## Background
A research group studies how settling basins can be cleaned while they stay full. It needs a tracked underwater robot, driven from the shore, that crawls over the basin's floor, gathers the sludge and pumps it ashore through a hose. The group builds six a year for its own experiments.

## Goals
- Clear a strip at least 0.9 m wide and up to 250 mm deep in one pass, and leave no more than 15 mm on flat concrete. Floor joints and loose stones must not stop it.
- Deliver 50 m³/h through 50 m of hose of 76 mm bore to an outlet 3 m above the water. The thickness of the mixture must be adjustable from the shore.
- Keep stones over 25 mm out of the pump.
- Travel at 15 m/min, with a mean ground pressure of at most 15 kPa.
- The gathering end must lift 20 kg of sludge, and stand a push of 2,700 N against a wall, also when only one corner touches.
- Report heading, tilt, depth and obstacles, since the water is opaque.
- Let the group see the electronics without opening them.
- Offer a mounting place for instruments at least 2 m above the floor, good for 50 N sideways, and one at the front for a camera or lamp.

## Constraints
- Works 10 m deep (IP68) in abrasive sludge.
- At most 1.5 m wide, 2.5 m long without hose and cables, and 700 kg in air. It hangs from one crane hook.
- The shore supplies 380 V three-phase and 8 kW for the whole robot. A stop button ashore must halt every drive.
- The maker is a small metalworking shop. Its lathe takes nothing longer than 1 m, and six a year pay for no moulds or casting patterns.

**Design reasoning**

## What the basin demands
1. **Cleaning is slow, travelling is not.** A 250 mm layer on a 1.08 m strip is 0.27 m³ per metre. At 50 m³/h the robot therefore creeps at 3 m/min, and the higher speed serves only for travel. The 2,700 N push and the crane set the structure.
2. **The pump rides on the robot.** At 50 m³/h water runs at 3.1 m/s in a 76 mm hose, and 50 m lose about 6.3 m of head. A pump ashore would have to draw that plus 3 m of lift, 9.3 m, which is close to a full vacuum. On board it pushes 6.3 + 3 + about 2.4 m for bends and valves, 11.7 m. I buy a 5.5 kW submersible slurry pump for 60 m³/h at 15 m. It hangs on four rubber mounts. A motorised valve on one branch of its suction tee admits clear water to thin the mixture.

## Tracks with their drives above the sludge
3. **Triangular tracks.** In a low oval track the 176 mm drive flange would sit at idler height, 82 mm above the floor and inside the layer. With the sprocket at 555 mm it stays 467 mm up. The belt is 200 wide on idlers 1,255 apart: 5,670 N / (2 × 200 × 1,255) = 11 kPa.
4. **Drive.** Half the push on the sprocket's 149 mm pitch radius is 1,350 × 0.149 = 201 N m. A 750 W motor with a 140:1 reducer gives 280 N m and 21.4 rpm, and at 936 mm a turn that is 20 m/min. At rated torque the belt pulls 1.88 kN, which loads the outer taper roller bearing with 1.88 × 138 / 52 = 5.0 kN, measured between the bearings' pressure centres and before pretension. Motor and reducer stand dry in an aluminium can. A labyrinth, a silicon carbide face seal, oil and a lip seal keep the sludge out.
5. **Frames.** Each track unit is built on one 20 mm aluminium 6061 plate, bolted to a welded 304 chassis. Two ties join the plates' lower edges, so that the tracks don't splay. Anodes protect the aluminium where it meets stainless steel.

## A head that sweeps, lifts and meets walls
6. **Two augers.** One auger would need a diameter of about 240 to reach the top of the layer, and at 100 rpm its rim would stir the water at 1.3 m/s. Two of 160, 190 apart, reach 303 mm up at 0.84 m/s. Opposite hands feed to the middle.
7. **Auger shafts without welds.** The push in the middle of the 1,207 mm span gives 815 N m, or 194 MPa in a 35 mm bar. Annealed 304 yields at about 205, so flights welded to such a shaft leave no margin. I take 420-type bar (1.4021), tempered to 800 MPa with a yield near 600. The flights form a separate spiral, welded only to eight cross pins. With the push on the innermost pin the shaft sees 134 MPa, about 430 at the hole's edge. At 1,112 mm the shaft is too long for the lathe, so turned journals are shrunk into its ends and pinned.
8. **One chain, three sprockets.** A 750 W motor with a 30:1 gearbox gives 60 N m, 120 at peak. On the 43 mm pitch radius that is 2.8 kN at peak, against the chain's 22 kN breaking load.
9. **Hood.** Folded 3 mm 304, with a grille of crossed bars at its mouth. A rubber lip slides down from the sill and folds back over stones and joints. With the push at one end, the hood bends by 2,700 × 0.369 = 996 N m at the arm, about 180 MPa at a lip bolt's hole, before the welded stiffener's help.
10. **Tilt.** The head and its sludge, about 110 kg at 0.6 m, need 650 N m. One 4 kN ball screw actuator on a lever of at least 360 mm gives 1,440, and 1,800 at peak. Two actuators would have to run in step; one is enough, because hood, cross bar and guide rod tie the arms together. A slotted sector stops the head at both ends.

## A cage that can be rearranged
11. **Clamps, not welded brackets.** Experiments change, so lift plates, boxes, poles and the sonar's shelf clamp to 40 mm tube. With an even load on the sling, a cross block carries up to 1.54 kN along its upright, at the front. Four M6 screws at 6 kN hold 2 × 0.15 × 24 = 7.2 kN. At the rear it is 1.28 kN, so a side tube sees 1.28 kN × 230 mm = 294 N m, or 79 MPa. A stiff load can hang on two diagonal legs, which doubles the pull on each. With all this doubled to be safe, the clamps still hold 3.08 kN, but 158 MPa in the tube is too near the yield of 304 for a lift. The side tubes are therefore duplex steel 1.4462, which yields at about 450 but costs more.
12. **Two windowed boxes.** Each serves the track drive on its own side. The drivers sit on a tray that lies flat on the back plate, which the water cools. Purge air at 0.2 bar over the water keeps the pressure on walls and window low.

## Power, signals and hoses
- One tether brings 380 V to the pump, the other 300 V DC, CAN and the stop loop. Mesh grips take their pull.
- Each supply has its own connector size or keying.
- The stop button drops both boxes' contactors, the pump's inverter and a relay on the right box's board, which feeds the dilution valve's actuator. The track and tilt brakes then fall in.
- Sonar and a heading, tilt and depth sensor report to the right box.
- The auger cable and the suction hose have slack for the whole tilt.

## How it is made
- Plates: laser-cut, then drilled, tapped or bored. Hood and funnel are also folded.
- Wheels, housings, covers and pins: turned from bar.
- Clamps: sawn flat bar with milled seats.
- Seal sleeves: turned, hardened and ground.
- Chassis, hoops, hood and pipes: TIG-welded 304, passivated.
- Wet aluminium: anodised, but bare under the anodes and painted on the auger motor's can and cap.
- Belts, pump, motors, actuator, chain, valves, hoses and connectors: bought.

## Order of assembly and service
1. Weld chassis, hoops, hood, boxes and pipes.
2. Build and leak-test the track drives, and press bearings and seals into the wheels on the bench.
3. Fit the track units, belts and ties, then hang the pump and fit the heading sensor above it.
4. Build the head. Shim and bolt the gearbox's bracket after the end plates, fit the chain, then pin the arms to the chassis.
5. Add pipes, cage, sonar, actuator, boxes and poles.
6. Fit hoses and cables, set the lip, grease, test the stop loop and proof-lift.

With its belt off, a track drive lifts out of a fork in the frame. A spiral can be changed without its shaft.

## Check against the brief
- Strip and depth: met, 1.08 m against 0.9 and 303 mm against 250.
- Residue: met by geometry only. The flights stand 8.5 mm over the floor at the stop, and about 12 where the limit switch trips. That leaves 3 mm for all tolerances from track to sector, which must be added up, so it is to be tested.
- Joints and stones: to be tested.
- Flow: met on paper for water, 11.7 of 15 m; sludge to be tested.
- Mixture: met, by the dilution valve.
- Stones: met for round ones; the grille's openings are 18 mm square, and 18 by 21 at its upper and lower edges. Plain slots would let a longer flat stone slip through, so thirteen cross bars turn them into a mesh, which may clog sooner. A slender stone can still pass end-on, and a thin flake up to 28 mm wide on the diagonal. To stop flakes over 25 mm all openings, those at the edges too, must shrink to 17 mm square, and the group must say whether slender stones count.
- Speed and ground pressure: met, 20 m/min against 15 and 11 kPa against 15.
- Lifting 20 kg: met, 650 of 1,440 N m.
- Wall push: the shafts stay under yield. The hood's corner case isn't shown: 180 of about 205 MPa leaves out the twist and the hole's notch. Both must be worked out, and the sheet thickened if they pass yield. Low on the lowered head, push and weight need 1,490 N m, over the actuator's rating of 1,440 but under its peak; the sector backs it up only at its stop. It takes a stronger actuator, or the maker's word that this one holds 4.1 kN. To be tested.
- Tilt, depth, view of the electronics, front mount: met.
- Heading: open, as the sensor stands 34 mm above the pump's iron motor; calibrate it with the pump running, or move it.
- Obstacles: the sonar's range in sludge is to be tested.
- High mount: met, 2.27 m against 2; 50 N gives 32 of about 240 MPa in the lower pole.
- Depth: seals are rated for 5 bar against 1; the whole is to be tested. How fast the sludge wears seals and flights needs a trial. Without purge air at full depth a box's back of 8 mm would see about 83 MPa, near the strength of welded 5052. The backs are therefore 12 mm thick, for 83 × (8 / 12)² = 37 MPa and about 2 kg more a box. At the same pressure the 5 mm walls, which span 170 between back and flange, see 0.5 × 0.1 × (170 / 5)² = 58 MPa. The 15 mm window over its 326 mm opening sees 0.5 × 0.1 × (326 / 15)² = 24 MPa, against about 60 for polycarbonate, and bows about 12 mm, short of the wires. The robot still must not dive without purge air.
- Size: met, 1,315 by about 2,215 mm, against 1,500 by 2,500.
- Mass: about 578 kg by estimate. That is over my 500 kg budget but under 700; to be weighed.
- Supply: met by a limit, not with everything at its full rating at once. The ratings add up to 5.5 + 3 × 0.75 + 0.2 = 7.95 kW, and losses come on top, so the shore cabinet holds the total to 8 kW by slowing the tracks first, then the pump. At work the tracks creep at 3 of their 20 m/min, and 5.5 + 0.75 + 0.2 + 2 × 0.75 × 3 / 20 = 6.7 kW leaves 1.3 for losses. The draw is to be measured.
- One hook: met by the four-leg sling and the duplex side tubes, which see 158 of about 450 MPa with the load doubled.
- Stop button: met for tracks, tilt, augers, pump and dilution valve. The boxes' 24 V stays on after a stop and would let the valve's actuator run on, so the relay in the stop loop cuts its supply.
- Workshop: met if the auger shafts' ends are bored on a mill; the longest turned piece is the 800 mm frame tie, and nothing is cast or moulded to order.

Trade-offs, and what they leave open:
- The full push is released only with the augers stopped. While they turn, the drivers hold it to 800 N, for the shafts' fatigue life. A pin's hole still sees 430 × 800 / 2,700 = 127 MPa each way, to be checked against the bar's fatigue strength in water.
- A stone caught on a flight's rim at peak torque can bend the flight for good. The driver's peak must be cut, or the 3 mm flight thickened.
- The tracks run 88 mm outside the swept strip on each side, so passes must overlap.
- The tempered shafts resist rust less well than 304 and want rinsing.

design.py (build123d, millimetres) builds the pieces and their assembly, and ends with product, the parts list, where each made piece names the folder of its shop programs. Its other words: bodies: what moves as one, the first standing still; joins: how the copies of a body hold; joints: a tree, each at 0 in the pose drawn; stops: copies that meet at the end of a range; loops: pins that close a linkage; couples: gears, screws, belts and cables; rolls: how it runs on the floor; cables: drawn only; order: each copy with the way it comes from, and how far; show: about six seconds of the product at work; along: threaded on before the wire is fixed; yearly: how many are made in a year; spec: the ratings, loads, sizes and flows of such a product; drives: what moves each axis; tools: tool points with their payload; tolerances: datums, sizes and fits that matter, by piece. Part 1 of 5:

FILE: design.py
"""Tracked underwater sludge dredging robot: two rubber tracks, a lifting head with twin augers, a slurry pump, and a tube cage with two sealed boxes."""
import math
from contextlib import contextmanager

from build123d import *


# x runs across the robot, y rearward from the front uprights, z up from the floor.
LEFT, RIGHT, FRONT, BACK, UP, DOWN = (-1, 0, 0), (1, 0, 0), (0, -1, 0), (0, 1, 0), (0, 0, 1), (0, 0, -1)
SIDES = {-1: "left", 1: "right"}
BASE = (Align.CENTER, Align.CENTER, Align.MIN)
TOP = (Align.CENTER, Align.CENTER, Align.MAX)

# ISO metric fasteners
PITCH = {3: 0.5, 4: 0.7, 5: 0.8, 6: 1, 8: 1.25, 10: 1.5, 12: 1.75, 16: 2, 20: 2.5}
CLEAR = {3: 3.4, 4: 4.5, 5: 5.5, 6: 6.6, 8: 9, 10: 11, 12: 13.5, 16: 18}
CAP_HEAD = {3: (5.5, 2.5), 4: (7, 3), 5: (8.5, 4), 6: (10, 5), 8: (13, 6), 10: (16, 8)}  # head, key
HEXAGON = {6: (10, 4, 5.2), 8: (13, 5.3, 6.8), 10: (16, 6.4, 8.4), 12: (18, 7.5, 10.8), 16: (24, 10, 14.8), 20: (30, 12.5, 18)}  # flats, head, nut
LOCK_NUT = {6: 7, 8: 9.2, 12: 14.4, 16: 19.6, 20: 24}  # height over the nylon insert
THIN_NUT = {16: 24, 20: 30, 24: 36}  # flats
WASHER, LARGE_WASHER = {6: (6.4, 12, 1.6), 16: (17, 30, 3)}, {8: (8.4, 24, 2), 12: (13, 37, 3), 20: (21, 60, 4)}
PORT_D, PORT_PITCH, PORT_THREAD = 16, 1.5, 15
SHELLS = {  # a connector of its own for each rail: thread and its length, spanner size, nose, the plug's diameter and reach, angles of the keys
    "signal": (PORT_D, PORT_THREAD, 22, 15, 23, 53, (0,)), "motor": (20, 18, 27, 19, 27, 62, (0, 90)), "feed": (24, 18, 30, 24, 32, 75, (0, 150)), "mains": (24, 18, 30, 24, 33, 75, (0, 120, 240))}
SHELL_OF = {"feed": "feed", "track": "motor", "auger": "motor", "tilt": "motor"}  # every other port is of the signal size
PORT_SIZES = sorted({shell[0] for shell in SHELLS.values()})
PLATE = 8
EDGE_BREAK = 0.3  # on cut edges that a hand meets: small pieces are tumbled, large ones are chamfered

# Tracks: rubber track 200 x 72 x 52
TRACK_X, TRACK_W, TRACK_PITCH, TRACK_LINKS, CARCASS, LUG = 530, 200, 72, 52, 12, 18
GUIDE_GAP, GUIDE_W, GUIDE_H, TRACK_WINDOW = 26, 18, 22, 38
IDLER_D, IDLER_T, IDLER_HUB_D, IDLER_SEAT, IDLER_PCD = 280, 20, 135, 80, 108
ROAD_D, ROAD_W, RIM_W, RIM_DEPTH, RIM_T, ROAD_HUB_D, ROAD_CAP_D = 170, 164, 46, 30, 5, 66, 105
IDLER_YS, ROAD_YS = (30, 1285), (345, 610, 875)
IDLER_Z, ROAD_Z = LUG + CARCASS + IDLER_D / 2, LUG + CARCASS + ROAD_D / 2
SPROCKET_Y, SPROCKET_Z, SPROCKET_R, SPROCKET_T, SPROCKET_TEETH, SPROCKET_PCD = 1105, 555, 143, 12, 13, 106
ROAD_CAP_PCD, IDLER_CAP_PCD, IDLER_CAP_X, ROAD_CAP_T = 88, 118, 614, 32
IDLER_ROOM, IDLER_BOSS_D, ROAD_MOUTH, ROAD_LAND, CAP_WALL = 100, 66, 54, 9, 6
BEARING_BORE, BEARING_D, BEARING_W, BEARING_SEAT = 25, 52, 15, 51.985  # 6205 and 1205, and the M7 seat of the 1205
SMALL_BEARING_D, SMALL_BEARING_W, WHEEL_SEATS, WHEEL_RELIEF = 47, 12, (46.985, 51.98), 48  # 6005, the N7 seats of a wheel's two bearings, and the bore between them
WHEEL_SEAL, WHEEL_RIB = (35, 47, 6), (41, 3)  # ISO 6194 shaft seal, two to a wheel; bore and width of the rib behind them
MAZE_DISC_D, MAZE_BORE, MAZE_L, MAZE_GAP, AXLE_LAND_D, SLEEVE_LIP = 58, 50, 5, 0.5, 30, 3  # a wheel's labyrinth, and the axle under its sleeve
GREASE_THREAD, GREASE_WAY_D, ROAD_GREASE, IDLER_GREASE = 5.5, 3, (ROAD_HUB_D / 2, 45, 0), (IDLER_HUB_D / 2, 45, 19)  # radius, angle and level of a grease nipple's seat
SEAL_BORE, SEAL_D, SEAL_W, SEAL_STOP = 30, 42, 7, 36  # ISO 6194 shaft seal and the bore of the shoulder behind it
HUB_IN, HUB_OUT, HUB_LIP = TRACK_X - 52, TRACK_X + 52, 12  # faces of a wheel's hub
BEARING_XS = (HUB_IN + MAZE_L + 2 * WHEEL_SEAL[2] + WHEEL_RIB[1], HUB_OUT - HUB_LIP - BEARING_W)
AXLE_COLLAR_L, AXLE_PILOT, AXLE_END, AXLE_RELIEF, END_WASHER_T, END_PLAY = 52, 24, 52, 22, 4, 0.2
ROAD_FOOT, IDLER_FOOT, AXLE_TIP, AXLE_FLATS = (50, 6, 36), (80, 10, 42), 12, 13  # a foot's diameter and thickness, and the collar on it
TAKE_UP, TENSION_Y, TENSION_BOLTS, TENSION_W, TENSION_T = (-35, 15), 1195, 22, 25, 36

# Chassis
BEAM_X, BEAM_Z, BEAM_W, BEAM_H, BEAM_T, BEAM_L = 400, 460, 100, 65, 5, 1560
FRAME_T, FRAME_EAR, FRAME_BOLT_Z, FRAME_BOLTS = 20, 630, 428, [s * y for s in SIDES for y in (205, 295, 425, 515, 720)]  # a bolt on each side of every cross tube
FRAME_X = BEAM_X + FRAME_T
CROSS_YS, CROSS_W, CROSS_H, CROSS_T = (180, 400, 900, 1120), 60, 40, 2.5
POST_X, POST_YS, POST_D, CRUSH_D = 260, CROSS_YS[1:3], 30, 16
TIE_D, FRAME_TIES = 20, ((205, 125), (1020, 125))
ANODE_D, ANODE_T, FRAME_ANODE, ARM_ANODE, LIFT_ANODE = 50, 20, (865, 290), (-305, 280), (0, -20)

# Track drive
DRIVE_FLANGE_D, DRIVE_FLANGE_T, DRIVE_NOSE_D, DRIVE_NOSE_L, DRIVE_PCD = 176, 14, 94, 109, 152
CAN_D, CAN_BORE, CAN_L, CAN_SPIGOT, LID_T, TIE_PCD, LID_PORT_R = 140, 133, 306, 16, 12, 158, 46
REDUCER_X, REDUCER_PCD, REDUCER_PILOT, REDUCER_L, REDUCER_FLANGE_T = BEAM_X - DRIVE_FLANGE_T - CAN_SPIGOT, 113, 5, 110, 12
MOTOR_L, BRAKE_L, ENCODER_L, ROTOR_SHAFT = 110, 28, 18, 14
REDUCER_DOWELS, DOWEL_D, DOWEL_L = [(s * REDUCER_PCD / 2, 0) for s in SIDES], 8, 24
DIAMOND_LAND, DIAMOND_W, DIAMOND_SHANK, DIAMOND_SINK = 2.2, 6, 10, 0.2  # a diamond pin: each land of its head, the head across its relief, its shank, and how far its shoulder lies under the housing's face
TAPER_BORE, TAPER_D, TAPER_W, TAPER_XS, CAGE_ROOM = 45, 75, 20, (376, 440), (68, 4)  # 32009, and the bore and depth that its cage needs behind the cup
SLEEVE_D, LIP_SEAL_D, LIP_SEAL_W, LIP_SEAL_X, LIP_SEAL_STOP = 52, 68, 8, 467, 58
FACE_SEAL_D, FACE_SEAL_W, FACE_SEAL_X, OIL_X, LABYRINTH_D, LABYRINTH_L = 75, 18, 483, 479, 73, 8
SHAFT_X, HUB_X, HUB_END, HUB_D, HUB_CAP_T, HUB_CAP_PCD = 305, 503, 602, 80, 10, 64
SMALL_KEY, LARGE_KEY = (8, 7, 4), (12, 8, 5)  # DIN 6885: width, height, depth in the shaft
SHAFT_D, REDUCER_KEY_X, REDUCER_KEY_L, HUB_KEY_X, HUB_KEY_L = 40, 340, 63, 551, 90
SLEEVE_LAND_D, SLEEVE_RING_XS = 42, (469, 491)  # the shaft under its sleeve, and the sleeve's two O-rings
DRIVE_SLEEVE_BORE, WHEEL_SLEEVE_BORE = SLEEVE_LAND_D + 0.02, AXLE_LAND_D + 0.02

# Cage
TUBE_D, TUBE_T, HOOP_X, HOOP_YS, HOOP_TOP, HOOP_R = 40, 2, 330, (0, 1300), 1180, 60
CAGE_MID = sum(HOOP_YS) / 2
RAIL_X, RAIL_Z, RAIL_Y0, RAIL_L, RAIL_T = 378, 1075, -105, 1470, 4
FOOT_L, FOOT_HOLES, GUSSET_H, GUSSET_W, GUSSET_T = 124, [(x, y) for x in (-15, 45) for y in (-48, 48)], 120, 28, 5
CLAMP, CLAMP_LONG, CLAMP_GAP, CLAMP_REACH = 64, 86, 1, 32
TUBE_HOLES, LONG_HOLES, WIDE_HOLES = (26, 20), (26, 32), (30, 20)  # screws of a clamp: across and along its tube
POLE_D, POLE_T, POLE_XS, POLE_ZS, POLE_L = 35, 2.5, (430, 487), (690, 1268), (1560, 1000)
POLE_CLAMP_ZS, POLE_LINK_Z, POLE_COLLAR_H = (735, 998), 1325, 25
SHELF_Z, SHELF_HOLES, SONAR_AT, SONAR_HOLES = 660, (290, 15), (45, -180), 48
LIFT_YS, LIFT_W, LIFT_T, EYE_X, EYE_Y, GUIDE_HOLES = (130, 1090), 120, 12, 312, -20, (70, 40)
STRAP_L, GUIDE_PLAY, STRAP_W = 176, 2.5, 30
SLING_AT, LINK_W, LINK_H, SHACKLE_H = (0, 590, 1790), 100, 170, 200
FLOAT_D, FLOAT_EYE, FLOAT_RING, FLOAT_HANG, ROPE_D, LASHING_REACH = 200, 112, 14, 128, 10, 58
TETHER_Z, TETHER_AT, TETHER_D, TETHER_GAP, TETHER_CLAMP = 995, (120, 125), 20, 36, (67, 30, 43)
SHORE_PLUGS = {"Shore plug": 42, "Feed shore plug": 34}  # diameters
AIR_D, GRIP_EYES, GRIP_EYE_T, GRIP_START, GRIP_LEAN, GRIP_TRAIL = 10, [(u, 60) for u in (112, 148, 76)], 6, (70, 0, 30), 12, 24
CABLE_TIE_ZS, UPRIGHT_TIE_ZS, SPARE_COIL, SPARE_COIL_R = (1260, 695), {-1: 855, 1: 785}, (320, -150, 1008), 32
MOUNT_X, MOUNT_T, MOUNT_BAR_Z, MOUNT_BAR_HOLES = 25, 6, 70, (-25, 10)

# Side boxes
BOX_X, BOX_Y, BOX_Z, BOX_L, BOX_H, BOX_R, BOX_DEPTH = RAIL_X - CLAMP_REACH, 425, 850, 520, 336, 45, 170
BOX_WALL, BOX_BACK, BOX_FLANGE, BOX_RIM, BOX_EARS = 5, 12, 10, 18, (-130, 130)
GASKET_T, GASKET_FREE, WINDOW_T, BEZEL_T = 2, 2.5, 15, 3  # all flat gaskets are squeezed by a fifth
WINDOW_SCREWS = [(65 * (k - 3.5), v) for k in range(8) for v in (-178, 178)] + [(u, 78 * (k - 1.5)) for k in range(4) for u in (-270, 270)]
BOX_PORTS = {  # face, x, z (y on the top), what it takes
    -1: [("front", 462, 960, "blank"), ("front", 372, 860, "blank"), ("front", 372, 805, "blank"), ("front", 390, 950, "auger"), ("top", 418, 475, "air in"), ("top", 418, 620, "air out"),
         ("rear", 400, 930, "feed"), ("rear", 400, 790, "track"), ("rear", 465, 760, "relief")],
    1: [("front", 464, 905, "blank"), ("front", 482, 850, "blank"), ("front", 442, 850, "blank"), ("front", 482, 800, "tilt"), ("front", 482, 745, "sonar"),
        ("rear", 400, 930, "feed"), ("rear", 400, 790, "track"), ("rear", 450, 950, "valve"), ("rear", 450, 860, "compass"), ("rear", 465, 760, "relief"), ("top", 418, 620, "air in")]}
FITTINGS = {"blank": "Blanking plug", "air in": "Air fitting", "air out": "Air outlet", "relief": "Relief valve"}
TRAY_L, TRAY_H, TRAY_T, TRAY_STUDS = 460, 290, 6, [(u, v) for u in (-215, 215) for v in (-130, 130)]
DRIVER_AT, CONVERTER_AT, CONTACTOR_AT, TERMINALS_AT, BOARD_AT = ((-100, -75), (100, -75)), (-140, 85), (-20, 85), (0, 15), (125, 80)
DRIVER, CONVERTER, CONTACTOR, TERMINALS = (150, 90, 38), (90, 60, 26), (56, 56, 55), (150, 36, 42)  # bodies between their mounting lugs
PRECHARGE, PRECHARGE_AT = (60, 36, 34), (-160, 15)
EARTH_AT, JUNCTION_EARTH, MOTOR_EARTH, EARTH_REACH, EARTH_H = (0, -115), (36, 0), (14, -20), 9, 14
BOARD_L, BOARD_W, BOARD_T, BOARD_HOLES, BOARD_LIFT = 120, 90, 1.6, [(u, v) for u in (-55, 55) for v in (-40, 40)], 10
BOARD_PLUGS = {"supply": (-40, 34), "coil": (-22, 34), "precharge": (8, 36), "valve": (38, 34), "stop": (-40, -34), "bus": (-18, -34), "sonar": (10, -34), "compass": (38, -34)}
LEAK_PAD, DRIVE_LEAK_PAD, LEAK_PROBE, LEAK_LEVEL, DRIVE_PROBE, JUNCTION_PROBE = (54, 15), (54, 0), (25, 10, 4), 60, (0, -45), (-40, -80)

# Junction box
JUNCTION_X, JUNCTION_TILT, JUNCTION_W, JUNCTION_L, JUNCTION_H, JUNCTION_WALL, JUNCTION_FLOOR, JUNCTION_LID = 95, 21, 140, 240, 72, 14, 20, 5
JUNCTION_SCREWS = [(u, v) for u in (-63, 63) for v in (-105, -35, 35, 105)] + [(0, -113), (0, 113)]
JUNCTION_OUT, JUNCTION_IN, JUNCTION_PORT_Z = {-36: "mains", 0: "feed", 36: "feed"}, {-30: "mains", 30: "feed"}, 40

# Pump and pipes: 3 inch pipe, flanges EN 1092 DN100 and DN125
PUMP_Y, PUMP_Z, PUMP_INLET, PUMP_OUTLET, PUMP_MOTOR_D, PUMP_END = 250, 660, 120, 290, 220, 690
INLET_D, INLET_PCD, OUTLET_D, OUTLET_PCD, FLANGE_T, PUMP_FLANGE_T = 220, 180, 250, 210, 10, 20
HANGER_Z, HANGER_T, HANGER_MOUNTS, MOUNT_H = 792, 12, [(x, y) for x in (-70, 70) for y in (420, 860)], 15
SNUBBER_D, SNUBBER_T = 50, 5
COMPASS_AT, COMPASS_PCD = (-20, 690), 156
CLIP_REACH, CLIP_T, CLIP_BORE, HANGER_CLIPS, ARM_CLIP = 18, 1.5, 16, ((-190, 58), (110, 58)), (-321, 487)
PIPE_D, PIPE_T, LONG_R, SHORT_R, TEE, TEE_BLEND = 88.9, 3, 114, 76, 86, 20
WYE_Y, WYE_LEAN, DILUTION_L, RISER_L, RISER_CONE, RISER_BEND = -90, 43, 330, 90, 127, 45
G3, G3_PITCH, NIPPLE_L, G3_L, VALVE_L = 87.9, 2.31, 50, 25, 160  # ISO 228 G 3
HOSE_D, HOSE_BORE, HOSE_RIB, CUFF_L, SWIVEL_L = 92, 76, 20, 120, 110

# Head: n runs square to the hood's back wall, w up along it, from the upper auger
HEAD_Y, HEAD_Z, HEAD_LEAN, AUGER_GAP = -665, 355, 35, 190
HOOD_X, HOOD_T, HOOD_N, HOOD_TOP, HOOD_BOTTOM, HOOD_BROW, HOOD_SILL = 612, 3, 153, 30, -290, 95, 95
HOOD_SCREWS = ((128, 10), (135, -70), (135, -190), (112, -272))
MOUTH_X, MOUTH_W, GRILLE_X, GRILLE_BARS, GRILLE_CROSS_BARS, GRILLE_D = 160, (-270, -50), 215, 8, 13, 6
STIFFENER_W, STIFFENER_T, STIFFENER_LEAN = 85, 2, 53
FUNNEL_W, SPIGOT_Z, SPIGOT_L = (-278, -40), 350, 95
LIP_T, LIP_SQUEEZE, LIP_N, STRIP_N, LIP_SLOT, LIP_TRAVEL, LIP_SCREWS = 10, 0.4, (65, 205), (HOOD_SILL, 135), 8, 70, [(160 * (k - 3.5), 115) for k in range(8)]
AUGER_D, AUGER_PITCH, FLIGHT_T, FLIGHT_HALVES, FLIGHT_ARC, FLIGHT_X, FLIGHT_PHASE, FLIGHT_TIE_W = 160, 120, 3, 9, 179, 2.5, 162, 12  # a degree short of half a turn: the root gap of the weld
AUGER_SHAFT_D, SEAL_SLEEVE_L, SEAL_SLEEVE_BORE, BEARING_FLOAT, ALIGNING_RACE = 35, 20, BEARING_BORE + 0.05, 1.5, 46
JOURNAL_X, JOURNAL_PLUG_D, JOURNAL_PLUG_L, JOURNAL_MOUTH, CROSS_PIN_D, CROSS_PIN_DEPTH = 556, 25, 60, 26.5, 8, 40
FLIGHT_BORE, CROSS_PIN_L, CROSS_PINS = AUGER_SHAFT_D + 0.5, 55, 4  # a pin behind each of the outer half turns; the outermost holds the journal too
BLOCK_D, BLOCK_T, BLOCK_FLAT, BLOCK_PCD, BLOCK_GREASE_Z = 90, 30, 38, 76, 20.5
COVER_T, COVER_FLAT, BLIND_FLANGE_T, BLIND_BOSS_D = 10, 32, 5, 52
PLATE_BORE, BLOCK_SPIGOT, BLOCK_MOUTH, PILOT_PLAY = 62, PLATE - 0.5, 54, 0.04  # a block is piloted in the end plate, and its cover in the block
NECK_D, NECK_FLANGE_D, NECK_FLANGE_T, GEARBOX_PILOT, GEARBOX_PILOT_L = 70, 124, 10, 60, 12
BRACKET_W, BRACKET_HOLE, BRACKET_SHIM = 116, 11, 2
CHAIN_X, CHAIN_PITCH, CHAIN_TEETH, CHAIN_LINKS, CHAIN_ROLLER, SPROCKET_XS = 650, 15.875, 17, 62, 10.16, (632, 672)  # ISO 606 10B-1
CHAIN_R, CHAIN_KEY_X, CHAIN_KEY_L = CHAIN_PITCH / 2 / math.sin(math.pi / CHAIN_TEETH), 651, 36
TENSIONER_D, TENSIONER_T, TENSIONER_SEAT, TENSIONER_ALONG, TENSIONER_SLOT = 48, 8, 24, 205, (-5, 46)
AUGER_DRIVE, GEARBOX_X, GEARBOX, GEARBOX_TOP, GEARBOX_BOLTS, GEARBOX_KEY_L = (236, -160), 439, 100, 158, 76, 40
MOTOR_FOOT, MOTOR_FOOT_T, MOTOR_FOOT_BOLTS, MOTOR_CAN_H, MOTOR_BORE, MOTOR_BAND_D, MOTOR_CAP_PCD = 114, 12, 95, 130, 100, 146, 134
MOTOR_RIBS, MOTOR_RIB_PITCH, MOTOR_RIB_GAP = 10, 7, 3
MOTOR_CAP_D, MOTOR_CAP_H, MOTOR_CAP_T, MOTOR_CEILING, MOTOR_PORT_Z, MOTOR_FLAT, MOTOR_FLAT_H = 122, 72, 10, 52, 40, 59, 48

# Head lift
PIVOT, ARM_X, ARM_T, TILT_RANGE = (100, 400), 220, 20, (-10, 11)  # at its lower end the flights are 8 over the floor
ARM_FOOT, ARM_LUG_T, ARM_BOLTS = (22, -270), 6, [(HOOD_N + 22, w) for w in (2, -45, -140, -240)]
PIN_D, PIN_L, LUG_T, BUSH_D, BUSH_COLLAR = 20, 48.5, 12, 25, 1.5
BAR_AT, BAR_LEAN, BAR_W, BAR_T, BAR_HOLES = (-376, 502), 20, 70, 20, 18
GUIDE_ROD, GUIDE_ROD_D, GUIDE_ROD_X, COLLAR_W = (-280, 465), 25, 291, 12
SECTOR_X, SECTOR_RIM, SLOT_PLAY, SECTOR_STUDS = 282, (15, 0, -14), 1.5, ((-160, 440), (-160, 375), (-235, 410))
ACTUATOR_X, ACTUATOR_TOP, ACTUATOR_EYE, EYE_SLEEVE_L, ACTUATOR_BODY, ACTUATOR_ROD = 264, (-100, 1005), 27, 29, 455, 365


def polar(r, angle, about=(0, 0)):
    return about[0] + r * math.cos(math.radians(angle)), about[1] + r * math.sin(math.radians(angle))


def ring(pcd, count, start=0):
    return [polar(pcd / 2, start + 360 * k / count) for k in range(count)]


def corners(u, v):
    return [(a * u, b * v) for a in (-1, 1) for b in (-1, 1)]


def from_head(n, w):
    """y and z of a point of the head."""
    return polar(w, HEAD_LEAN + 90, polar(n, HEAD_LEAN, (HEAD_Y, HEAD_Z)))


def at(point, way=UP, across=None):
    return Location(Plane(origin=point, z_dir=way, x_dir=across))


def runs(wheels):
    """A band round wheels (u, v, radius) in counter-clockwise order: for each wheel the angle where it runs on, its wrap and the straight that follows."""
    leaves, straights = [], []
    for (u, v, r), (u2, v2, r2) in zip(wheels, wheels[1:] + wheels[:1]):
        span = math.hypot(u2 - u, v2 - v)
        leaves.append(math.degrees(math.atan2(v2 - v, u2 - u) - math.acos((r - r2) / span)))
        straights.append(math.sqrt(span ** 2 - (r - r2) ** 2))
    return [(leaves[k - 1], (leaves[k] - leaves[k - 1]) % 360, straights[k]) for k in range(len(wheels))]


def stations(wheels, count, shift=0):
    """Even steps along that band: the point, the angle of the outward normal, and the wheel that it lies on."""
    legs = runs(wheels)
    step = sum(math.radians(wrap) * wheel[2] + straight for wheel, (_, wrap, straight) in zip(wheels, legs)) / count
    found = []
    for k in range(count):
        s = (k + shift) % count * step
        for index, ((u, v, r), (on, wrap, straight)) in enumerate(zip(wheels, legs)):
            arc = math.radians(wrap) * r
            if s <= arc + straight:
                angle = on + math.degrees(min(s, arc) / r)
                found.append((polar(max(s - arc, 0), angle + 90, polar(r, angle, (u, v))), angle, index if s <= arc else None))
                break
            s -= arc + straight
    return found


def mesh_angle(steps, wheel):
    angles = [angle for _, angle, index in steps if index == wheel]
    return angles[len(angles) // 2]


TRACK_WHEELS = [(y, IDLER_Z, (IDLER_D + CARCASS) / 2) for y in IDLER_YS] + [(SPROCKET_Y, SPROCKET_Z, SPROCKET_R + CARCASS / 2)]
CHAIN_WHEELS = [(0, 0, CHAIN_R), (0, -AUGER_GAP, CHAIN_R), (*AUGER_DRIVE, CHAIN_R)]
SLACK_SIDE = math.degrees(math.atan2(AUGER_DRIVE[1], AUGER_DRIVE[0])) + 90  # square to the chain's slack strand
TENSIONER_AT = polar(CHAIN_R - (CHAIN_ROLLER + TENSIONER_D) / 2, SLACK_SIDE, polar(TENSIONER_ALONG, SLACK_SIDE - 90))
BLOCK_HOLES, MOTOR_JACKS = ring(BLOCK_PCD, 3), ring(MOTOR_CAP_PCD, 2, 60)
SHOULDER_X, SHAFT_END_X = HOOD_X - BEARING_W - SEAL_SLEEVE_L, SPROCKET_XS[1] - 0.5
CROSS_PIN_XS = [JOURNAL_X - CROSS_PIN_DEPTH - k * AUGER_PITCH / 2 for k in range(CROSS_PINS)]
CROSS_PIN_BEHIND = (FLIGHT_T + CROSS_PIN_D) / 2 * math.hypot(1, AUGER_PITCH / (math.pi * FLIGHT_BORE))  # a pin lies against its flight's back at the root
FLIGHT_WIND = 360 * (CROSS_PIN_XS[0] - CROSS_PIN_BEHIND - FLIGHT_X) / AUGER_PITCH  # from the tie to the outermost pin
NECK_L, GEARBOX_HOLES = HOOD_X - GEARBOX_X - GEARBOX / 2, ring(GEARBOX_BOLTS * math.sqrt(2), 4, 45 - HEAD_LEAN)
BLOCK_GREASE = {s: (BLOCK_D / 2, -90 * s, BLOCK_GREASE_Z) for s in SIDES}
DRIVE_SCREWS = [(u, v) for u, v in ring(DRIVE_PCD, 8, 22.5) if v < DRIVE_NOSE_D / 2]
ROD_R = math.dist(PIVOT, GUIDE_ROD)
ROD_ANGLE = math.degrees(math.atan2(GUIDE_ROD[1] - PIVOT[1], GUIDE_ROD[0] - PIVOT[0]))
ACTUATOR_L = math.dist(ACTUATOR_TOP, GUIDE_ROD)
FUNNEL_TOP, FUNNEL_FOOT = from_head(HOOD_N, FUNNEL_W[1]), from_head(HOOD_N, FUNNEL_W[0])
FUNNEL_L, FUNNEL_H = FUNNEL_FOOT[0] - FUNNEL_TOP[0], FUNNEL_TOP[1] - FUNNEL_FOOT[1]


# ---------------------------------------------------------------- features

def outline(points, radius=0):
    """A flat outline; its corners are rounded to radius, or to a point's own third number."""
    with BuildSketch() as sketch:
        Polygon(*[p[:2] for p in points], align=None)
        for p in points:
            if r := (p[2] if len(p) > 2 else radius):
                fillet(sketch.vertices().sort_by_distance((*p[:2], 0))[0], r)
    face = sketch.face()
    return face if face.normal_at().Z > 0 else -face


def section(*points):
    """Half a turned section, as (radius, z) or (radius, z, chamfer)."""
    cut = []
    for before, point, after in zip(points[-1:] + points[:-1], points, points[1:] + points[:1]):
        here = Vector(point[0], 0, point[1])
        cut += [here + (Vector(p[0], 0, p[1]) - here).normalized() * point[2] for p in (before, after)] if len(point) > 2 else [here]
    return Face(Wire.make_polygon(cut))


def groove(radius, z, cord):
    """The groove of a radial O-ring in a spigot, going up: it squeezes the ring by a fifth."""
    floor, half = radius - round(0.77 * cord, 1), round(0.67 * cord, 1)
    return (radius, z - half), (floor, z - half), (floor, z + half), (radius, z + half)


def bore_groove(radius, z, cord, stock=0):
    """The same in a bore, going down; stock is what the bore keeps for grinding."""
    floor, half = radius + round(0.77 * cord, 1), round(0.67 * cord, 1)
    return (radius - stock, z + half), (floor, z + half), (floor, z - half), (radius - stock, z - half)


def seal_seat(bearing, mouth):
    """A bore from a ball bearing's shoulder to the mouth; a rib in it backs the shaft seal against the water."""
    way, r = math.copysign(1, mouth - bearing), SEAL_D / 2
    return (r, bearing), (r, bearing + 2 * way), (SEAL_STOP / 2, bearing + 2 * way), (SEAL_STOP / 2, mouth - SEAL_W * way), (r, mouth - SEAL_W * way), (r, mouth, 0.8)


class Tapped(BasePartObject):
    """A blind tapped hole along -z: thread, run-out and the drill's point."""

    def __init__(self, d, depth):
        core, end = (d - PITCH[d]) / 2, depth + 3 * PITCH[d]
        shape = section((0, 0), (d / 2, 0), (d / 2, -depth), (core, -depth), (core, -end), (0, -end - 0.6 * core))
        super().__init__(Solid.revolve(shape, 360, Axis.Z), mode=Mode.SUBTRACT)


class Reamed(BasePartObject):
    """A blind reamed hole along -z, and the end of its pilot hole."""

    def __init__(self, d, depth):
        pilot, end = (d - 0.3) / 2, depth + 0.5
        shape = section((0, 0), (d / 2, 0), (d / 2, -depth), (pilot, -depth), (pilot, -end), (0, -end - 0.6 * pilot))
        super().__init__(Solid.revolve(shape, 360, Axis.Z), mode=Mode.SUBTRACT)


def holes(points, d):
    """Through holes along z."""
    with Locations(*points):
        Cylinder(d / 2, 800, mode=Mode.SUBTRACT)


def slot(start, angle, travel, width):
    """A through slot for a screw that is set from travel[0] to travel[1] along that angle."""
    with BuildSketch() as opening:
        with Locations(polar(sum(travel) / 2, angle, start)):
            SlotCenterToCenter(travel[1] - travel[0], width, rotation=angle)
    extrude(opening.sketch, amount=400, both=True, mode=Mode.SUBTRACT)


def taps(points, z, d, depth, way=UP):
    """Blind tapped holes in the face at z that looks along way."""
    with Locations(*[at((*p, z), way) for p in points]):
        Tapped(d, depth)


def radial(r, angle, z):
    """A frame on a round face, looking outward."""
    return at((*polar(r, angle), z), (*polar(1, angle), 0), UP)


def grease_way(seat):
    """A grease nipple's thread, and the passage from it to the bore."""
    with Locations(radial(*seat)):
        Tapped(6, 8)
        Cylinder(GREASE_WAY_D / 2, seat[0], align=TOP, mode=Mode.SUBTRACT)


def barrel(d, z0, z1, mode=Mode.ADD):
    with Locations((0, 0, z0)):
        Cylinder(d / 2, z1 - z0, align=BASE, mode=mode)


def hexagon(flats, z0, z1, sides=6):
    points = ring(flats / math.cos(math.pi / sides), sides)
    return Solid.extrude(Face(Wire.make_polygon([(*p, z0) for p in points])), (0, 0, z1 - z0))


def keyseat(d, z, length, key, s=1):
    """A closed keyseat on the +x side of a shaft, or with s = -1 on the other."""
    width, _, depth = key
    with BuildSketch(Plane(origin=(s * (d / 2 - depth), 0, z), x_dir=UP, z_dir=(s, 0, 0))) as seat:
        SlotOverall(length, width)
    extrude(seat.sketch, amount=depth + 1, mode=Mode.SUBTRACT)


def keyway(d, z0, z1, key, turn=0):
    width, height, depth = key
    with Locations(Location((0, 0, z0), turn)):
        Box(d / 2 - depth + height + 0.3, width, z1 - z0, align=(Align.MIN, Align.CENTER, Align.MIN), mode=Mode.SUBTRACT)


def sleeve(outside, bore, length, edge=0):
    broken = (edge,) if edge else ()
    with BuildPart() as part:
        revolve(section((bore / 2, 0, *broken), (outside / 2, 0, *broken), (outside / 2, length, *broken), (bore / 2, length, *broken)), Axis.Z)
    return part.part


def tapped_bar(d, length, thread, depth):
    with BuildPart() as part:
        barrel(d, 0, length)
        taps([(0, 0)], length, thread, depth)
        taps([(0, 0)], 0, thread, depth, DOWN)
    return part.part


# ---------------------------------------------------------------- chassis

def make_beam():
    """Angle along z; from its heel, x points inward and y down."""
    with BuildPart() as part:
        with BuildSketch():
            Polygon((0, 0), (BEAM_W, 0), (BEAM_W, BEAM_T), (BEAM_T, BEAM_T), (BEAM_T, BEAM_H), (0, BEAM_H), align=None)
        extrude(amount=BEAM_L / 2, both=True)
        holes([at((BEAM_X - HOOP_X - x, 0, hoop - CAGE_MID + y), BACK) for hoop in HOOP_YS for x, y in FOOT_HOLES], CLEAR[8])
        holes([at((0, BEAM_Z - FRAME_BOLT_Z, y), RIGHT) for y in FRAME_BOLTS], CLEAR[12])
    return part.part


def make_cross_tube():
    with BuildPart() as part:
        with BuildSketch(Plane.YZ):
            RectangleRounded(CROSS_W, CROSS_H, 2 * CROSS_T)
            RectangleRounded(CROSS_W - 2 * CROSS_T, CROSS_H - 2 * CROSS_T, CROSS_T, mode=Mode.SUBTRACT)
        extrude(amount=BEAM_X - BEAM_T, both=True)
        holes([(-POST_X, 0), (POST_X, 0)], CLEAR[10])  # for the posts, and to flood the tube
        with Locations((-POST_X, 0), (POST_X, 0)):
            Cylinder(CRUSH_D / 2, CROSS_H, align=TOP, mode=Mode.SUBTRACT)
    return part.part


def make_crush_sleeve():
    """Takes a post's bolt through the cross tube."""
    return sleeve(CRUSH_D, CLEAR[10], CROSS_H)


def make_pivot_lug():
    reach, top = CROSS_YS[0] - CROSS_W / 2 - PIVOT[0], BEAM_Z - BEAM_T - PIVOT[1]
    with BuildPart() as part:
        extrude(outline([(-26, -26, 24), (20, -26, 20), (reach, top - CROSS_H, 0), (reach, top, 0), (-26, 22, 20)]), LUG_T)
        holes([(0, 0)], PIN_D)
    return part.part


def make_side_frame():
    """Drawn in y and z. The track drive drops into the fork on top, and the rear axle slides in a slot."""
    with BuildPart() as part:
        extrude(outline([(-262, 385), (-130, 335), (-20, 115), (300, 80), (930, 80), (1365, 120), (1400, BEAM_Z), (1225, BEAM_Z), (1190, FRAME_EAR), (1015, FRAME_EAR), (975, BEAM_Z), (-150, BEAM_Z), (-262, 432)], 18), FRAME_T)
        for window in ([(-90, 402), (20, 225), (110, 165), (298, 155), (214, 402)], [(267, 402), (352, 152), (578, 152), (493, 402)], [(546, 402), (631, 152), (840, 152), (840, 402)],
                       [(890, 402), (890, 165), (1130, 170), (1185, 235), (1325, 235), (1342, 402)]):
            extrude(outline(window, 20), FRAME_T, mode=Mode.SUBTRACT)
        slot((IDLER_YS[1], IDLER_Z), 0, TAKE_UP, AXLE_PILOT + 0.6)
        slot((SPROCKET_Y, SPROCKET_Z), 90, (0, FRAME_EAR - SPROCKET_Z + 10), DRIVE_NOSE_D + 0.6)
        fillet(part.edges().filter_by(Axis.Z).sort_by_distance((SPROCKET_Y, FRAME_EAR, 0))[:2], 8)
        holes([(IDLER_YS[0], IDLER_Z)] + [(y, ROAD_Z) for y in ROAD_YS], AXLE_PILOT + 0.6)
        holes([(SPROCKET_Y + u, SPROCKET_Z + v) for u, v in DRIVE_SCREWS] + [(TENSION_Y, IDLER_Z + s * TENSION_BOLTS) for s in SIDES], CLEAR[8])
        holes([(CAGE_MID + y, FRAME_BOLT_Z) for y in FRAME_BOLTS], 12)
        holes([*SECTOR_STUDS, *FRAME_TIES], CLEAR[10])
        holes([FRAME_ANODE], 8)
    return part.part


def make_post():
    return tapped_bar(POST_D, HANGER_Z - BEAM_Z + BEAM_T, 10, 25)


def make_frame_tie():
    """Joins the side frames' lower edges, so that the tracks don't splay."""
    return tapped_bar(TIE_D, 2 * BEAM_X, 10, 25)


def make_anode():
    """Wastes away in place of the aluminium that is bolted to stainless steel; its seat is left bare."""
    return sleeve(ANODE_D, CLEAR[8], ANODE_T, 2)


def make_hanger_plate():
    """Carries the pump; drawn in x and y."""
    with BuildPart() as part:
        extrude(outline([(-285, 45), (285, 45), (285, 935), (-285, 935)], 35), HANGER_T)
        extrude(outline([(-240, 105), (240, 105), (240, 386), (-240, 386)], 25), HANGER_T, mode=Mode.SUBTRACT)
        for s in SIDES:
            extrude(outline([(s * 105, 460), (s * 250, 460), (s * 250, 860), (s * 105, 860)], 25), HANGER_T, mode=Mode.SUBTRACT)
        extrude(outline([(-55, 460), (55, 460), (55, 600), (-55, 600)], 25), HANGER_T, mode=Mode.SUBTRACT)
        holes([(s * POST_X, y) for s in SIDES for y in POST_YS], CLEAR[10])
        holes(HANGER_MOUNTS, 20)
        holes([(COMPASS_AT[0] + u, COMPASS_AT[1] + v) for u, v in ring(COMPASS_PCD, 4, 45)], 6)
        holes(HANGER_CLIPS, 6)
    return part.part


# ---------------------------------------------------------------- wheels and tracks

def stub_axle(foot_d, foot_t, collar_d):
    """Its foot bears on the side frame at z = 0; a spanner on its tip holds it while the lock nut is turned."""
    seat, end, r = BEARING_XS[0] - SLEEVE_LIP - FRAME_X - 0.5, BEARING_XS[1] + BEARING_W - FRAME_X - 0.5, BEARING_BORE / 2 - 0.006  # g6
    tip, land = -AXLE_END - AXLE_TIP, AXLE_LAND_D / 2 - 0.01
    with BuildPart() as part:
        revolve(section((0, tip), (8, tip, 0.5), (8, -AXLE_END), (10, 2 - AXLE_END), (10, -AXLE_RELIEF), (8.2, -AXLE_RELIEF), (8.2, 4 - AXLE_RELIEF), (AXLE_PILOT / 2, 4 - AXLE_RELIEF, 0.5), (AXLE_PILOT / 2, 0),
                        (foot_d / 2, 0, 0.5), (foot_d / 2, foot_t, 1), (collar_d / 2, foot_t, 1.5), (collar_d / 2, AXLE_COLLAR_L, 1), (land, AXLE_COLLAR_L), (land, seat - 2), (land - 0.8, seat), (r, seat), (r, end, 1), (0, end)), Axis.Z)
        with PolarLocations(AXLE_FLATS / 2, 2), Locations((0, 0, tip)):
            Box(5, 20, AXLE_TIP - 1, align=(Align.MIN, Align.CENTER, Align.MIN), mode=Mode.SUBTRACT)
        taps([(0, 0)], end, 8, 20)
    return part.part


def make_axle():
    return stub_axle(*ROAD_FOOT)


def make_idler_axle():
    """Its wide foot spreads the track's pull over the frame, to both sides of the slot."""
    return stub_axle(*IDLER_FOOT)


def make_wheel_sleeve(stock=0):
    """Hardened and ground track of a wheel's two seals, and the standing half of its labyrinth. The bearings clamp it to the axle's collar at z = 0, and an O-ring seals its bore."""
    disc, end = HUB_IN - 2 * MAZE_GAP - FRAME_X - AXLE_COLLAR_L, BEARING_XS[0] - FRAME_X - AXLE_COLLAR_L
    bore, track, maze, eye = WHEEL_SLEEVE_BORE / 2, WHEEL_SEAL[0] / 2 + stock, MAZE_BORE / 2 - MAZE_GAP, BEARING_BORE / 2 + 0.5
    with BuildPart() as part:
        revolve(section((bore - stock, 0, 0.5 + stock), (MAZE_DISC_D / 2, 0, 0.5), (MAZE_DISC_D / 2, disc, 0.5), (maze, disc), (maze, disc + MAZE_L, 0.5), (track, disc + MAZE_L), (track, end, 1.5 + stock),
                        (eye, end), (eye, end - SLEEVE_LIP), (bore - stock, end - SLEEVE_LIP), *bore_groove(bore, MAZE_L, 2, stock)), Axis.Z)
    return part.part


def wheel_bore():
    """A hub's stepped bore from the outside in: the 6205's seat, a relief, the 6005's seat, the rib that backs it and the seals, their seat, and the labyrinth. Neither bearing is pressed through the other's seat."""
    small, large = (d / 2 for d in WHEEL_SEATS)
    face, inner, outer = (x - TRACK_X for x in (HUB_IN, *BEARING_XS))
    rib, seal, relief = WHEEL_RIB[0] / 2, WHEEL_SEAL[1] / 2, WHEEL_RELIEF / 2
    return ((large, outer - 1), (relief, outer - 1, 0.5), (relief, inner + SMALL_BEARING_W + 2), (small, inner + SMALL_BEARING_W + 0.5), (small, inner), (rib, inner), (rib, inner - WHEEL_RIB[1]),
            (seal, inner - WHEEL_RIB[1]), (seal, face + MAZE_L, 0.8), (MAZE_BORE / 2, face + MAZE_L), (MAZE_BORE / 2, face, 0.5))


def make_road_wheel():
    """Twin rims either side of the track's guide lugs; z = 0 is the middle of the track. The land of the cap's O-ring is wider than the bearings."""
    r, half, hub = ROAD_D / 2, ROAD_W / 2, ROAD_W / 2 - RIM_DEPTH
    land = hub - ROAD_LAND - 0.5
    with BuildPart() as part:
        revolve(section((r - RIM_T, -half, 1), (r, -half, 2), (r, RIM_W - half), (ROAD_HUB_D / 2, RIM_W - half), (ROAD_HUB_D / 2, half - RIM_W), (r, half - RIM_W), (r, half, 2), (r - RIM_T, half, 1), (r - RIM_T, hub),
                        (ROAD_MOUTH / 2, hub, 1), (ROAD_MOUTH / 2, land), (WHEEL_SEATS[1] / 2, land - 1.5), *wheel_bore(), (r - RIM_T, -hub)), Axis.Z)
        taps(ring(ROAD_CAP_PCD, 4, 20), hub, 5, 10)
        grease_way(ROAD_GREASE)
    return part.part


def hub_cap(d, thick, spigot, pcd, mouth, land, cord):
    """Its nose holds the outer bearing, and an O-ring seals it in the hub's mouth; z = 0 is the face that is bolted down."""
    r, wide = BEARING_D / 2 - 0.1, mouth / 2 - 0.05
    lead_in = (wide, -land, 1) if wide > r + 2 else (wide, 1.5 - land)
    with BuildPart() as part:
        revolve(section((20, -spigot), (r, -spigot, 0.8), (r, -land), lead_in, *groove(wide, -5, cord), (wide, 0), (d / 2, 0, 0.5), (d / 2, thick, 1.5), (0, thick), (0, thick - CAP_WALL), (20, thick - CAP_WALL)), Axis.Z)
        holes(ring(pcd, 4, 20), CLEAR[5])
    return part.part


def make_road_wheel_cap():
    return hub_cap(ROAD_CAP_D, ROAD_CAP_T, HUB_LIP - END_PLAY, ROAD_CAP_PCD, ROAD_MOUTH, ROAD_LAND, 2)


def make_idler_cap():
    return hub_cap(IDLER_HUB_D, PLATE, IDLER_CAP_X - HUB_OUT + HUB_LIP - END_PLAY, IDLER_CAP_PCD, IDLER_ROOM, HUB_LIP, 3)

def make_idler_hub():
    inner, outer, face, floor = HUB_IN - TRACK_X, IDLER_CAP_X - TRACK_X, IDLER_T / 2, HUB_OUT - HUB_LIP + 4 - TRACK_X
    with BuildPart() as part:
        revolve(section((IDLER_BOSS_D / 2, inner, 1), (IDLER_BOSS_D / 2, -face - 8), (IDLER_SEAT / 2, -face - 1), (IDLER_SEAT / 2, face), (IDLER_HUB_D / 2, face, 1), (IDLER_HUB_D / 2, outer, 1),
                        (IDLER_ROOM / 2, outer, 1), (IDLER_ROOM / 2, floor), (WHEEL_SEATS[1] / 2, floor, 1), *wheel_bore()), Axis.Z)
        taps(ring(IDLER_CAP_PCD, 4, 20), outer, 5, 14)
        taps(ring(IDLER_PCD, 4), face, 8, 18, DOWN)
        grease_way(IDLER_GREASE)
    return part.part


def make_idler_disc():
    with BuildPart() as part:
        barrel(IDLER_D, 0, IDLER_T)
        holes([(0, 0)], IDLER_SEAT + 0.3)
        holes(ring(IDLER_PCD, 4), CLEAR[8])
        holes(ring(192, 8), 54)
    return part.part


def make_bearing_spacer():
    """Its collar keeps it in line with the bearings until the wheel is slid on its axle."""
    bore, r, collar, length = BEARING_BORE / 2 + 0.5, 16, WHEEL_RELIEF / 2 - 0.4, BEARING_XS[1] - BEARING_XS[0] - SMALL_BEARING_W
    with BuildPart() as part:
        revolve(section((bore, 0, 1), (r, 0, 0.5), (r, 8), (collar, 8, 0.5), (collar, 12, 0.5), (r, 12), (r, length, 0.5), (bore, length, 0.5)), Axis.Z)
    return part.part


def make_end_washer():
    return sleeve(32, CLEAR[8], END_WASHER_T)


def make_tension_block():
    """Its screw pushes the rear axle along its slot."""
    with BuildPart() as part:
        Box(TENSION_W, 64, TENSION_T, align=BASE)
        holes([at((0, 0, TENSION_T / 2), RIGHT)], 12)
        taps([(0, -TENSION_BOLTS), (0, TENSION_BOLTS)], 0, 8, 20, DOWN)
    return part.part


def make_sprocket():
    with BuildPart() as part:
        with BuildSketch():
            Circle(SPROCKET_R)
            with PolarLocations(0, SPROCKET_TEETH):
                add(outline([(SPROCKET_R - 5, -17, 0), (SPROCKET_R + 16, -7), (SPROCKET_R + 16, 7), (SPROCKET_R - 5, 17, 0)], 4))
            with PolarLocations(0, 6, 30):
                add(outline([polar(70, -21), polar(124, -25), polar(126, 0), polar(124, 25), polar(70, 21)], 8), mode=Mode.SUBTRACT)
        extrude(amount=SPROCKET_T)
        holes([(0, 0)], HUB_D + 0.3)
        holes(ring(SPROCKET_PCD, 6), CLEAR[8])
    return part.part


def make_sprocket_hub():
    """The end bolt clamps it against the drive sleeve, and two keys drive it; its spigot runs in the housing's mouth and keeps grit from the face seal."""
    face, end = TRACK_X - SPROCKET_T / 2 - HUB_X, HUB_END - HUB_X
    with BuildPart() as part:
        revolve(section((SHAFT_D / 2, 0, 0.5), (LABYRINTH_D / 2, 0, 1), (LABYRINTH_D / 2, LABYRINTH_L), (65, LABYRINTH_L, 1), (65, face, 1), (HUB_D / 2, face), (HUB_D / 2, end, 1), (SHAFT_D / 2, end, 0.5)), Axis.Z)
        for turn in (0, 180):
            keyway(SHAFT_D, 0, end, LARGE_KEY, turn)
        holes(ring(SPROCKET_PCD, 6), 8)
        taps(ring(HUB_CAP_PCD, 6, 30), end, 6, 14)
    return part.part


def make_sprocket_cap():
    with BuildPart() as part:
        barrel(HUB_D, 0, HUB_CAP_T)
        holes([(0, 0)], CLEAR[12])
        holes(ring(HUB_CAP_PCD, 6, 30), CLEAR[6])
    return part.part


def make_drive_housing():
    """From the reducer's face at z = 0 outward: taper roller bearings, room for the cage, a lip seal on its shoulder, the oil chamber, and the face seal on its shoulder."""
    r, (cage_d, cage_l) = CAN_BORE / 2 - 0.1, CAGE_ROOM
    flange, seat, lip, oil, face = (x - REDUCER_X for x in (BEAM_X, TAPER_XS[1] + TAPER_W, LIP_SEAL_X, OIL_X, FACE_SEAL_X))
    with BuildPart() as part:
        revolve(section((TAPER_D / 2, 0, 1), (r, 0, 1), *groove(r, 8, 3), (r, CAN_SPIGOT), (DRIVE_FLANGE_D / 2, CAN_SPIGOT, 1), (DRIVE_FLANGE_D / 2, flange, 1), (DRIVE_NOSE_D / 2, flange),
                        (DRIVE_NOSE_D / 2, flange + DRIVE_NOSE_L, 1), (FACE_SEAL_D / 2, flange + DRIVE_NOSE_L, 1), (FACE_SEAL_D / 2, face), (LIP_SEAL_D / 2, face, 0.8), (LIP_SEAL_D / 2, lip),
                        (LIP_SEAL_STOP / 2, lip), (LIP_SEAL_STOP / 2, seat + cage_l), (cage_d / 2, seat + cage_l), (cage_d / 2, seat), (TAPER_D / 2, seat)), Axis.Z)
        taps(ring(REDUCER_PCD, 6, 30), 0, 6, 15, DOWN)
        with Locations(*[at((*p, 0), DOWN) for p in REDUCER_DOWELS]):
            Reamed(DIAMOND_SHANK, DOWEL_L - REDUCER_FLANGE_T)
        holes([at((0, 0, oil), BACK)], 6)  # to fill and drain the oil
        holes(DRIVE_SCREWS, 8)
        holes(ring(TIE_PCD, 4, 45), 6)
    return part.part


def make_track_shaft():
    """z = 0 is its end in the reducer. The land under the sleeve is thicker than the keyed end, so that the sleeve's O-rings pass the keyseats untouched."""
    a, b, c, d, end = (x - SHAFT_X for x in (TAPER_XS[0] - 1, TAPER_XS[0] + TAPER_W, TAPER_XS[1], TAPER_XS[1] + TAPER_W - 1, HUB_END - 2))
    r, keyed = TAPER_BORE / 2 + 0.015, SHAFT_D / 2 - 0.02  # n6 under the cones, f7 in the hubs
    land, lead_in = SLEEVE_LAND_D / 2 - 0.01, HUB_X - SHAFT_X - 5
    with BuildPart() as part:
        revolve(section((0, 0), (keyed, 0, 1), (keyed, a), (r, a, 1), (r, b), (27, b, 0.5), (27, c, 0.5), (r, c), (r, d, 1), (land, d), (land, lead_in), (keyed, lead_in + 3), (keyed, end, 1), (0, end)), Axis.Z)
        keyseat(SHAFT_D, REDUCER_KEY_X - SHAFT_X, REDUCER_KEY_L, LARGE_KEY)
        for s in SIDES:
            keyseat(SHAFT_D, HUB_KEY_X - SHAFT_X, HUB_KEY_L, LARGE_KEY, s)
        taps([(0, 0)], end, 12, 24)
    return part.part


def make_drive_sleeve(stock=0):
    """Hardened and ground track of both seals, with an O-ring in its bore under each; it is clamped between the outer cone and the sprocket hub."""
    start, edge = TAPER_XS[1] + TAPER_W, 0.5 + stock
    bore, r, end = DRIVE_SLEEVE_BORE / 2, SLEEVE_D / 2 + stock, HUB_X - start
    grooves = [p for x in SLEEVE_RING_XS[::-1] for p in bore_groove(bore, x - start, 2, stock)]
    with BuildPart() as part:
        revolve(section((bore - stock, 0, edge), (r, 0, edge), (r, end, edge), (bore - stock, end, edge), *grooves), Axis.Z)
    return part.part


def make_face_seal():
    """Seat, ring and spring in one cartridge, drawn as one with the housing's bore gripping it"""
    return sleeve(FACE_SEAL_D + 0.08, SLEEVE_D + 0.2, FACE_SEAL_W, 0.8)


def make_bearing_shim():
    """Made up at assembly, to leave the taper roller bearings 0.05 of end float."""
    return sleeve(TAPER_D - 0.2, CAGE_ROOM[0], TAPER_XS[0] - REDUCER_X - REDUCER_PILOT)


def make_drive_can():
    """Bored to H8 from thicker tube, for the O-rings at its ends."""
    return sleeve(CAN_D, CAN_BORE, CAN_L, 1)


def make_drive_lid():
    """z = 0 is its outer face."""
    r, end = CAN_BORE / 2 - 0.1, LID_T + CAN_SPIGOT
    with BuildPart() as part:
        revolve(section((0, 0), (DRIVE_FLANGE_D / 2, 0, 1), (DRIVE_FLANGE_D / 2, LID_T, 1), (r, LID_T), *groove(r, end - 8, 3), (r, end, 1), (58, end), (58, LID_T), (0, LID_T)), Axis.Z)
        holes(ring(TIE_PCD, 4, 45), CLEAR[6])
        holes([polar(LID_PORT_R, 45)], SHELLS["motor"][0])
    return part.part


def make_rubber_track():
    """Drawn in y and z: carcass, tread lugs, two rows of guide lugs, and windows for the sprocket."""
    def band(grow):
        wheels = [(u, v, r + grow) for u, v, r in TRACK_WHEELS]
        arcs = [[(*polar(r, on + k * wrap / 2, (u, v)), 0) for k in range(3)] for (u, v, r), (on, wrap, _) in zip(wheels, runs(wheels))]
        return Face(Wire([edge for arc, after in zip(arcs, arcs[1:] + arcs[:1]) for edge in (Edge.make_three_point_arc(*arc), Edge.make_line(arc[2], after[0]))]))

    def row(shape, shift):
        return [Location((*point, 0), angle) * shape for point, angle, _ in stations(TRACK_WHEELS, TRACK_LINKS, shift)]

    half, edge = CARCASS / 2, GUIDE_GAP / 2 + GUIDE_W
    carcass = band(half) - band(-half)
    tread, saddle = (outline([(0, -18), (half + high, -10), (half + high, 10), (0, 18)]) for high in (LUG, LUG - 5))
    guide = outline([(-1, -16), (-1, 16), (-half - GUIDE_H, 7), (-half - GUIDE_H, -7)])
    window = outline([(-12, -TRACK_WINDOW / 2), (half + 1, -TRACK_WINDOW / 2), (half + 1, TRACK_WINDOW / 2), (-12, TRACK_WINDOW / 2)])
    shoulder, middle = carcass + row(tread, 0.12), carcass + row(saddle, 0)
    layers = [(shoulder, edge, TRACK_W / 2), (middle + row(guide, 0), GUIDE_GAP / 2, edge)]
    with BuildPart() as part:
        for shape, z0, z1 in [(Sketch(middle.faces()) - row(window, 0.5), -GUIDE_GAP / 2, GUIDE_GAP / 2), *layers, *[(shape, -z1, -z0) for shape, z0, z1 in layers]]:
            extrude(Pos(0, 0, z0) * Sketch(shape.faces()), z1 - z0, dir=UP)
    return part.part


def make_track_reducer():
    """Case of the planetary reducer."""
    with BuildPart() as part:
        revolve(section((CAGE_ROOM[0] / 2, REDUCER_PILOT), (TAPER_D / 2 - 0.02, REDUCER_PILOT), (TAPER_D / 2 - 0.02, 0), (63, 0), (63, -REDUCER_FLANGE_T), (50, -REDUCER_FLANGE_T), (50, -REDUCER_L), (8, -REDUCER_L),
                        (8, -104), (43, -104), (43, -47), (30.03, -47), (30.03, 0), (CAGE_ROOM[0] / 2, 0)), Axis.Z)
        holes(ring(REDUCER_PCD, 6, 30), CLEAR[6])
        holes(REDUCER_DOWELS, DOWEL_D + 0.02)
    return part.part


def make_track_reducer_output():
    floor = SHAFT_X - REDUCER_X - 3
    with BuildPart() as part:
        revolve(section((SHAFT_D / 2, 3), (30, 3), (30, -47.1), (42, -47.1), (42, -103.9), (8, -103.9), (8, -85), (0, -85), (0, floor), (SHAFT_D / 2, floor)), Axis.Z)
        keyway(SHAFT_D, floor, 3, LARGE_KEY)
    return part.part


def motor_case(shape, length):
    with BuildPart() as part:
        extrude(shape, length, dir=UP)
        barrel(45, 12, length - 12, Mode.SUBTRACT)
        holes([(0, 0)], ROTOR_SHAFT + 0.06)
    return part.part


def make_track_motor():
    return motor_case(outline(corners(40, 40)[:2] + corners(40, 40)[:1:-1], 12), MOTOR_L)


def rotor(behind, length, ahead):
    """Shaft and magnet drum; z = 0 is the motor's rear face."""
    with BuildPart() as part:
        barrel(ROTOR_SHAFT, -behind, length + ahead)
        barrel(44, 12.1, length - 12.1)
    return part.part


def make_track_rotor():
    return rotor(BRAKE_L + ENCODER_L - 4, MOTOR_L, 24)


def make_brake():
    return sleeve(72, ROTOR_SHAFT + 1, BRAKE_L, 1)


def make_encoder():
    with BuildPart() as part:
        barrel(58, 0, ENCODER_L)
        barrel(ROTOR_SHAFT + 1, 3, ENCODER_L, Mode.SUBTRACT)
    return part.part


# ---------------------------------------------------------------- cage

def make_hoop():
    high = HOOP_TOP - BEAM_Z - PLATE
    with BuildPart() as part:
        with BuildLine(Plane.XZ) as path:
            FilletPolyline((-HOOP_X, 0), (-HOOP_X, high), (HOOP_X, high), (HOOP_X, 0), radius=HOOP_R)
        with BuildSketch(Plane(origin=(-HOOP_X, 0, 0))):
            Circle(TUBE_D / 2)
            Circle(TUBE_D / 2 - TUBE_T, mode=Mode.SUBTRACT)
        sweep(path=path.line)
    return part.part


def make_hoop_foot():
    with BuildPart() as part:
        with BuildSketch():
            with Locations((BEAM_X - BEAM_W / 2 - HOOP_X, 0)):
                RectangleRounded(BEAM_W, FOOT_L, 6)
        extrude(amount=PLATE)
        holes(FOOT_HOLES, CLEAR[8])
        holes([(0, 0)], 12)  # vents the hoop for welding
    return part.part


def make_gusset():
    with BuildPart() as part:
        extrude(outline([(0, 6), (6, 0), (GUSSET_W, 0), (GUSSET_W, 6), (6, GUSSET_H), (0, GUSSET_H)]), GUSSET_T)
    return part.part


def make_side_tube():
    return sleeve(TUBE_D, TUBE_D - 2 * RAIL_T, RAIL_L, EDGE_BREAK)


def make_lower_pole():
    return sleeve(POLE_D, POLE_D - 2 * POLE_T, POLE_L[0], EDGE_BREAK)


def make_upper_pole():
    return sleeve(POLE_D, POLE_D - 2 * POLE_T, POLE_L[1], EDGE_BREAK)


def clamp_body(reach, width, length, tube):
    """A block on the +x side of a tube along z, set back so that the screws squeeze the tube."""
    with Locations((CLAMP_GAP, 0, 0)):
        Box(reach - CLAMP_GAP, width, length, align=(Align.MIN, Align.CENTER, Align.CENTER))
    holes([(0, 0)], tube)


def clamp_taps(x, way, pattern):
    with Locations(*[at((x, y, z), way) for y, z in corners(*pattern)]):
        Tapped(6, 17)


def clamp_cap(width, length, tube, pattern):
    with BuildPart() as part:
        clamp_body(CLAMP_REACH, width, length, tube)
        holes([at((0, y, z), RIGHT) for y, z in corners(*pattern)], CLEAR[6])
    return part.part


def make_tube_cap():
    return clamp_cap(CLAMP, CLAMP, TUBE_D, TUBE_HOLES)


def make_long_cap():
    return clamp_cap(CLAMP, CLAMP_LONG, TUBE_D, LONG_HOLES)


def make_wide_cap():
    return clamp_cap(CLAMP_LONG, CLAMP, TUBE_D, WIDE_HOLES)


def make_pole_cap():
    return clamp_cap(CLAMP, CLAMP, POLE_D, TUBE_HOLES)


def make_tube_saddle():
    with BuildPart() as part:
        clamp_body(CLAMP_REACH, CLAMP, CLAMP, TUBE_D)
        clamp_taps(CLAMP_GAP, LEFT, TUBE_HOLES)
    return part.part


def make_shelf_block():
    with BuildPart() as part:
        clamp_body(HOOP_X - SHELF_HOLES[0] + 12, CLAMP, CLAMP, TUBE_D)
        clamp_taps(CLAMP_GAP, LEFT, TUBE_HOLES)
        taps([(HOOP_X - SHELF_HOLES[0], s * SHELF_HOLES[1]) for s in SIDES], CLAMP / 2, 6, 15)
    return part.part


def make_cross_block():
    span = RAIL_X - HOOP_X
    with BuildPart() as part:
        clamp_body(span - CLAMP_GAP, CLAMP, CLAMP_LONG, TUBE_D)
        holes([at((span, 0, 0), BACK)], TUBE_D)
        clamp_taps(CLAMP_GAP, LEFT, LONG_HOLES)
        clamp_taps(span - CLAMP_GAP, RIGHT, WIDE_HOLES[::-1])
    return part.part
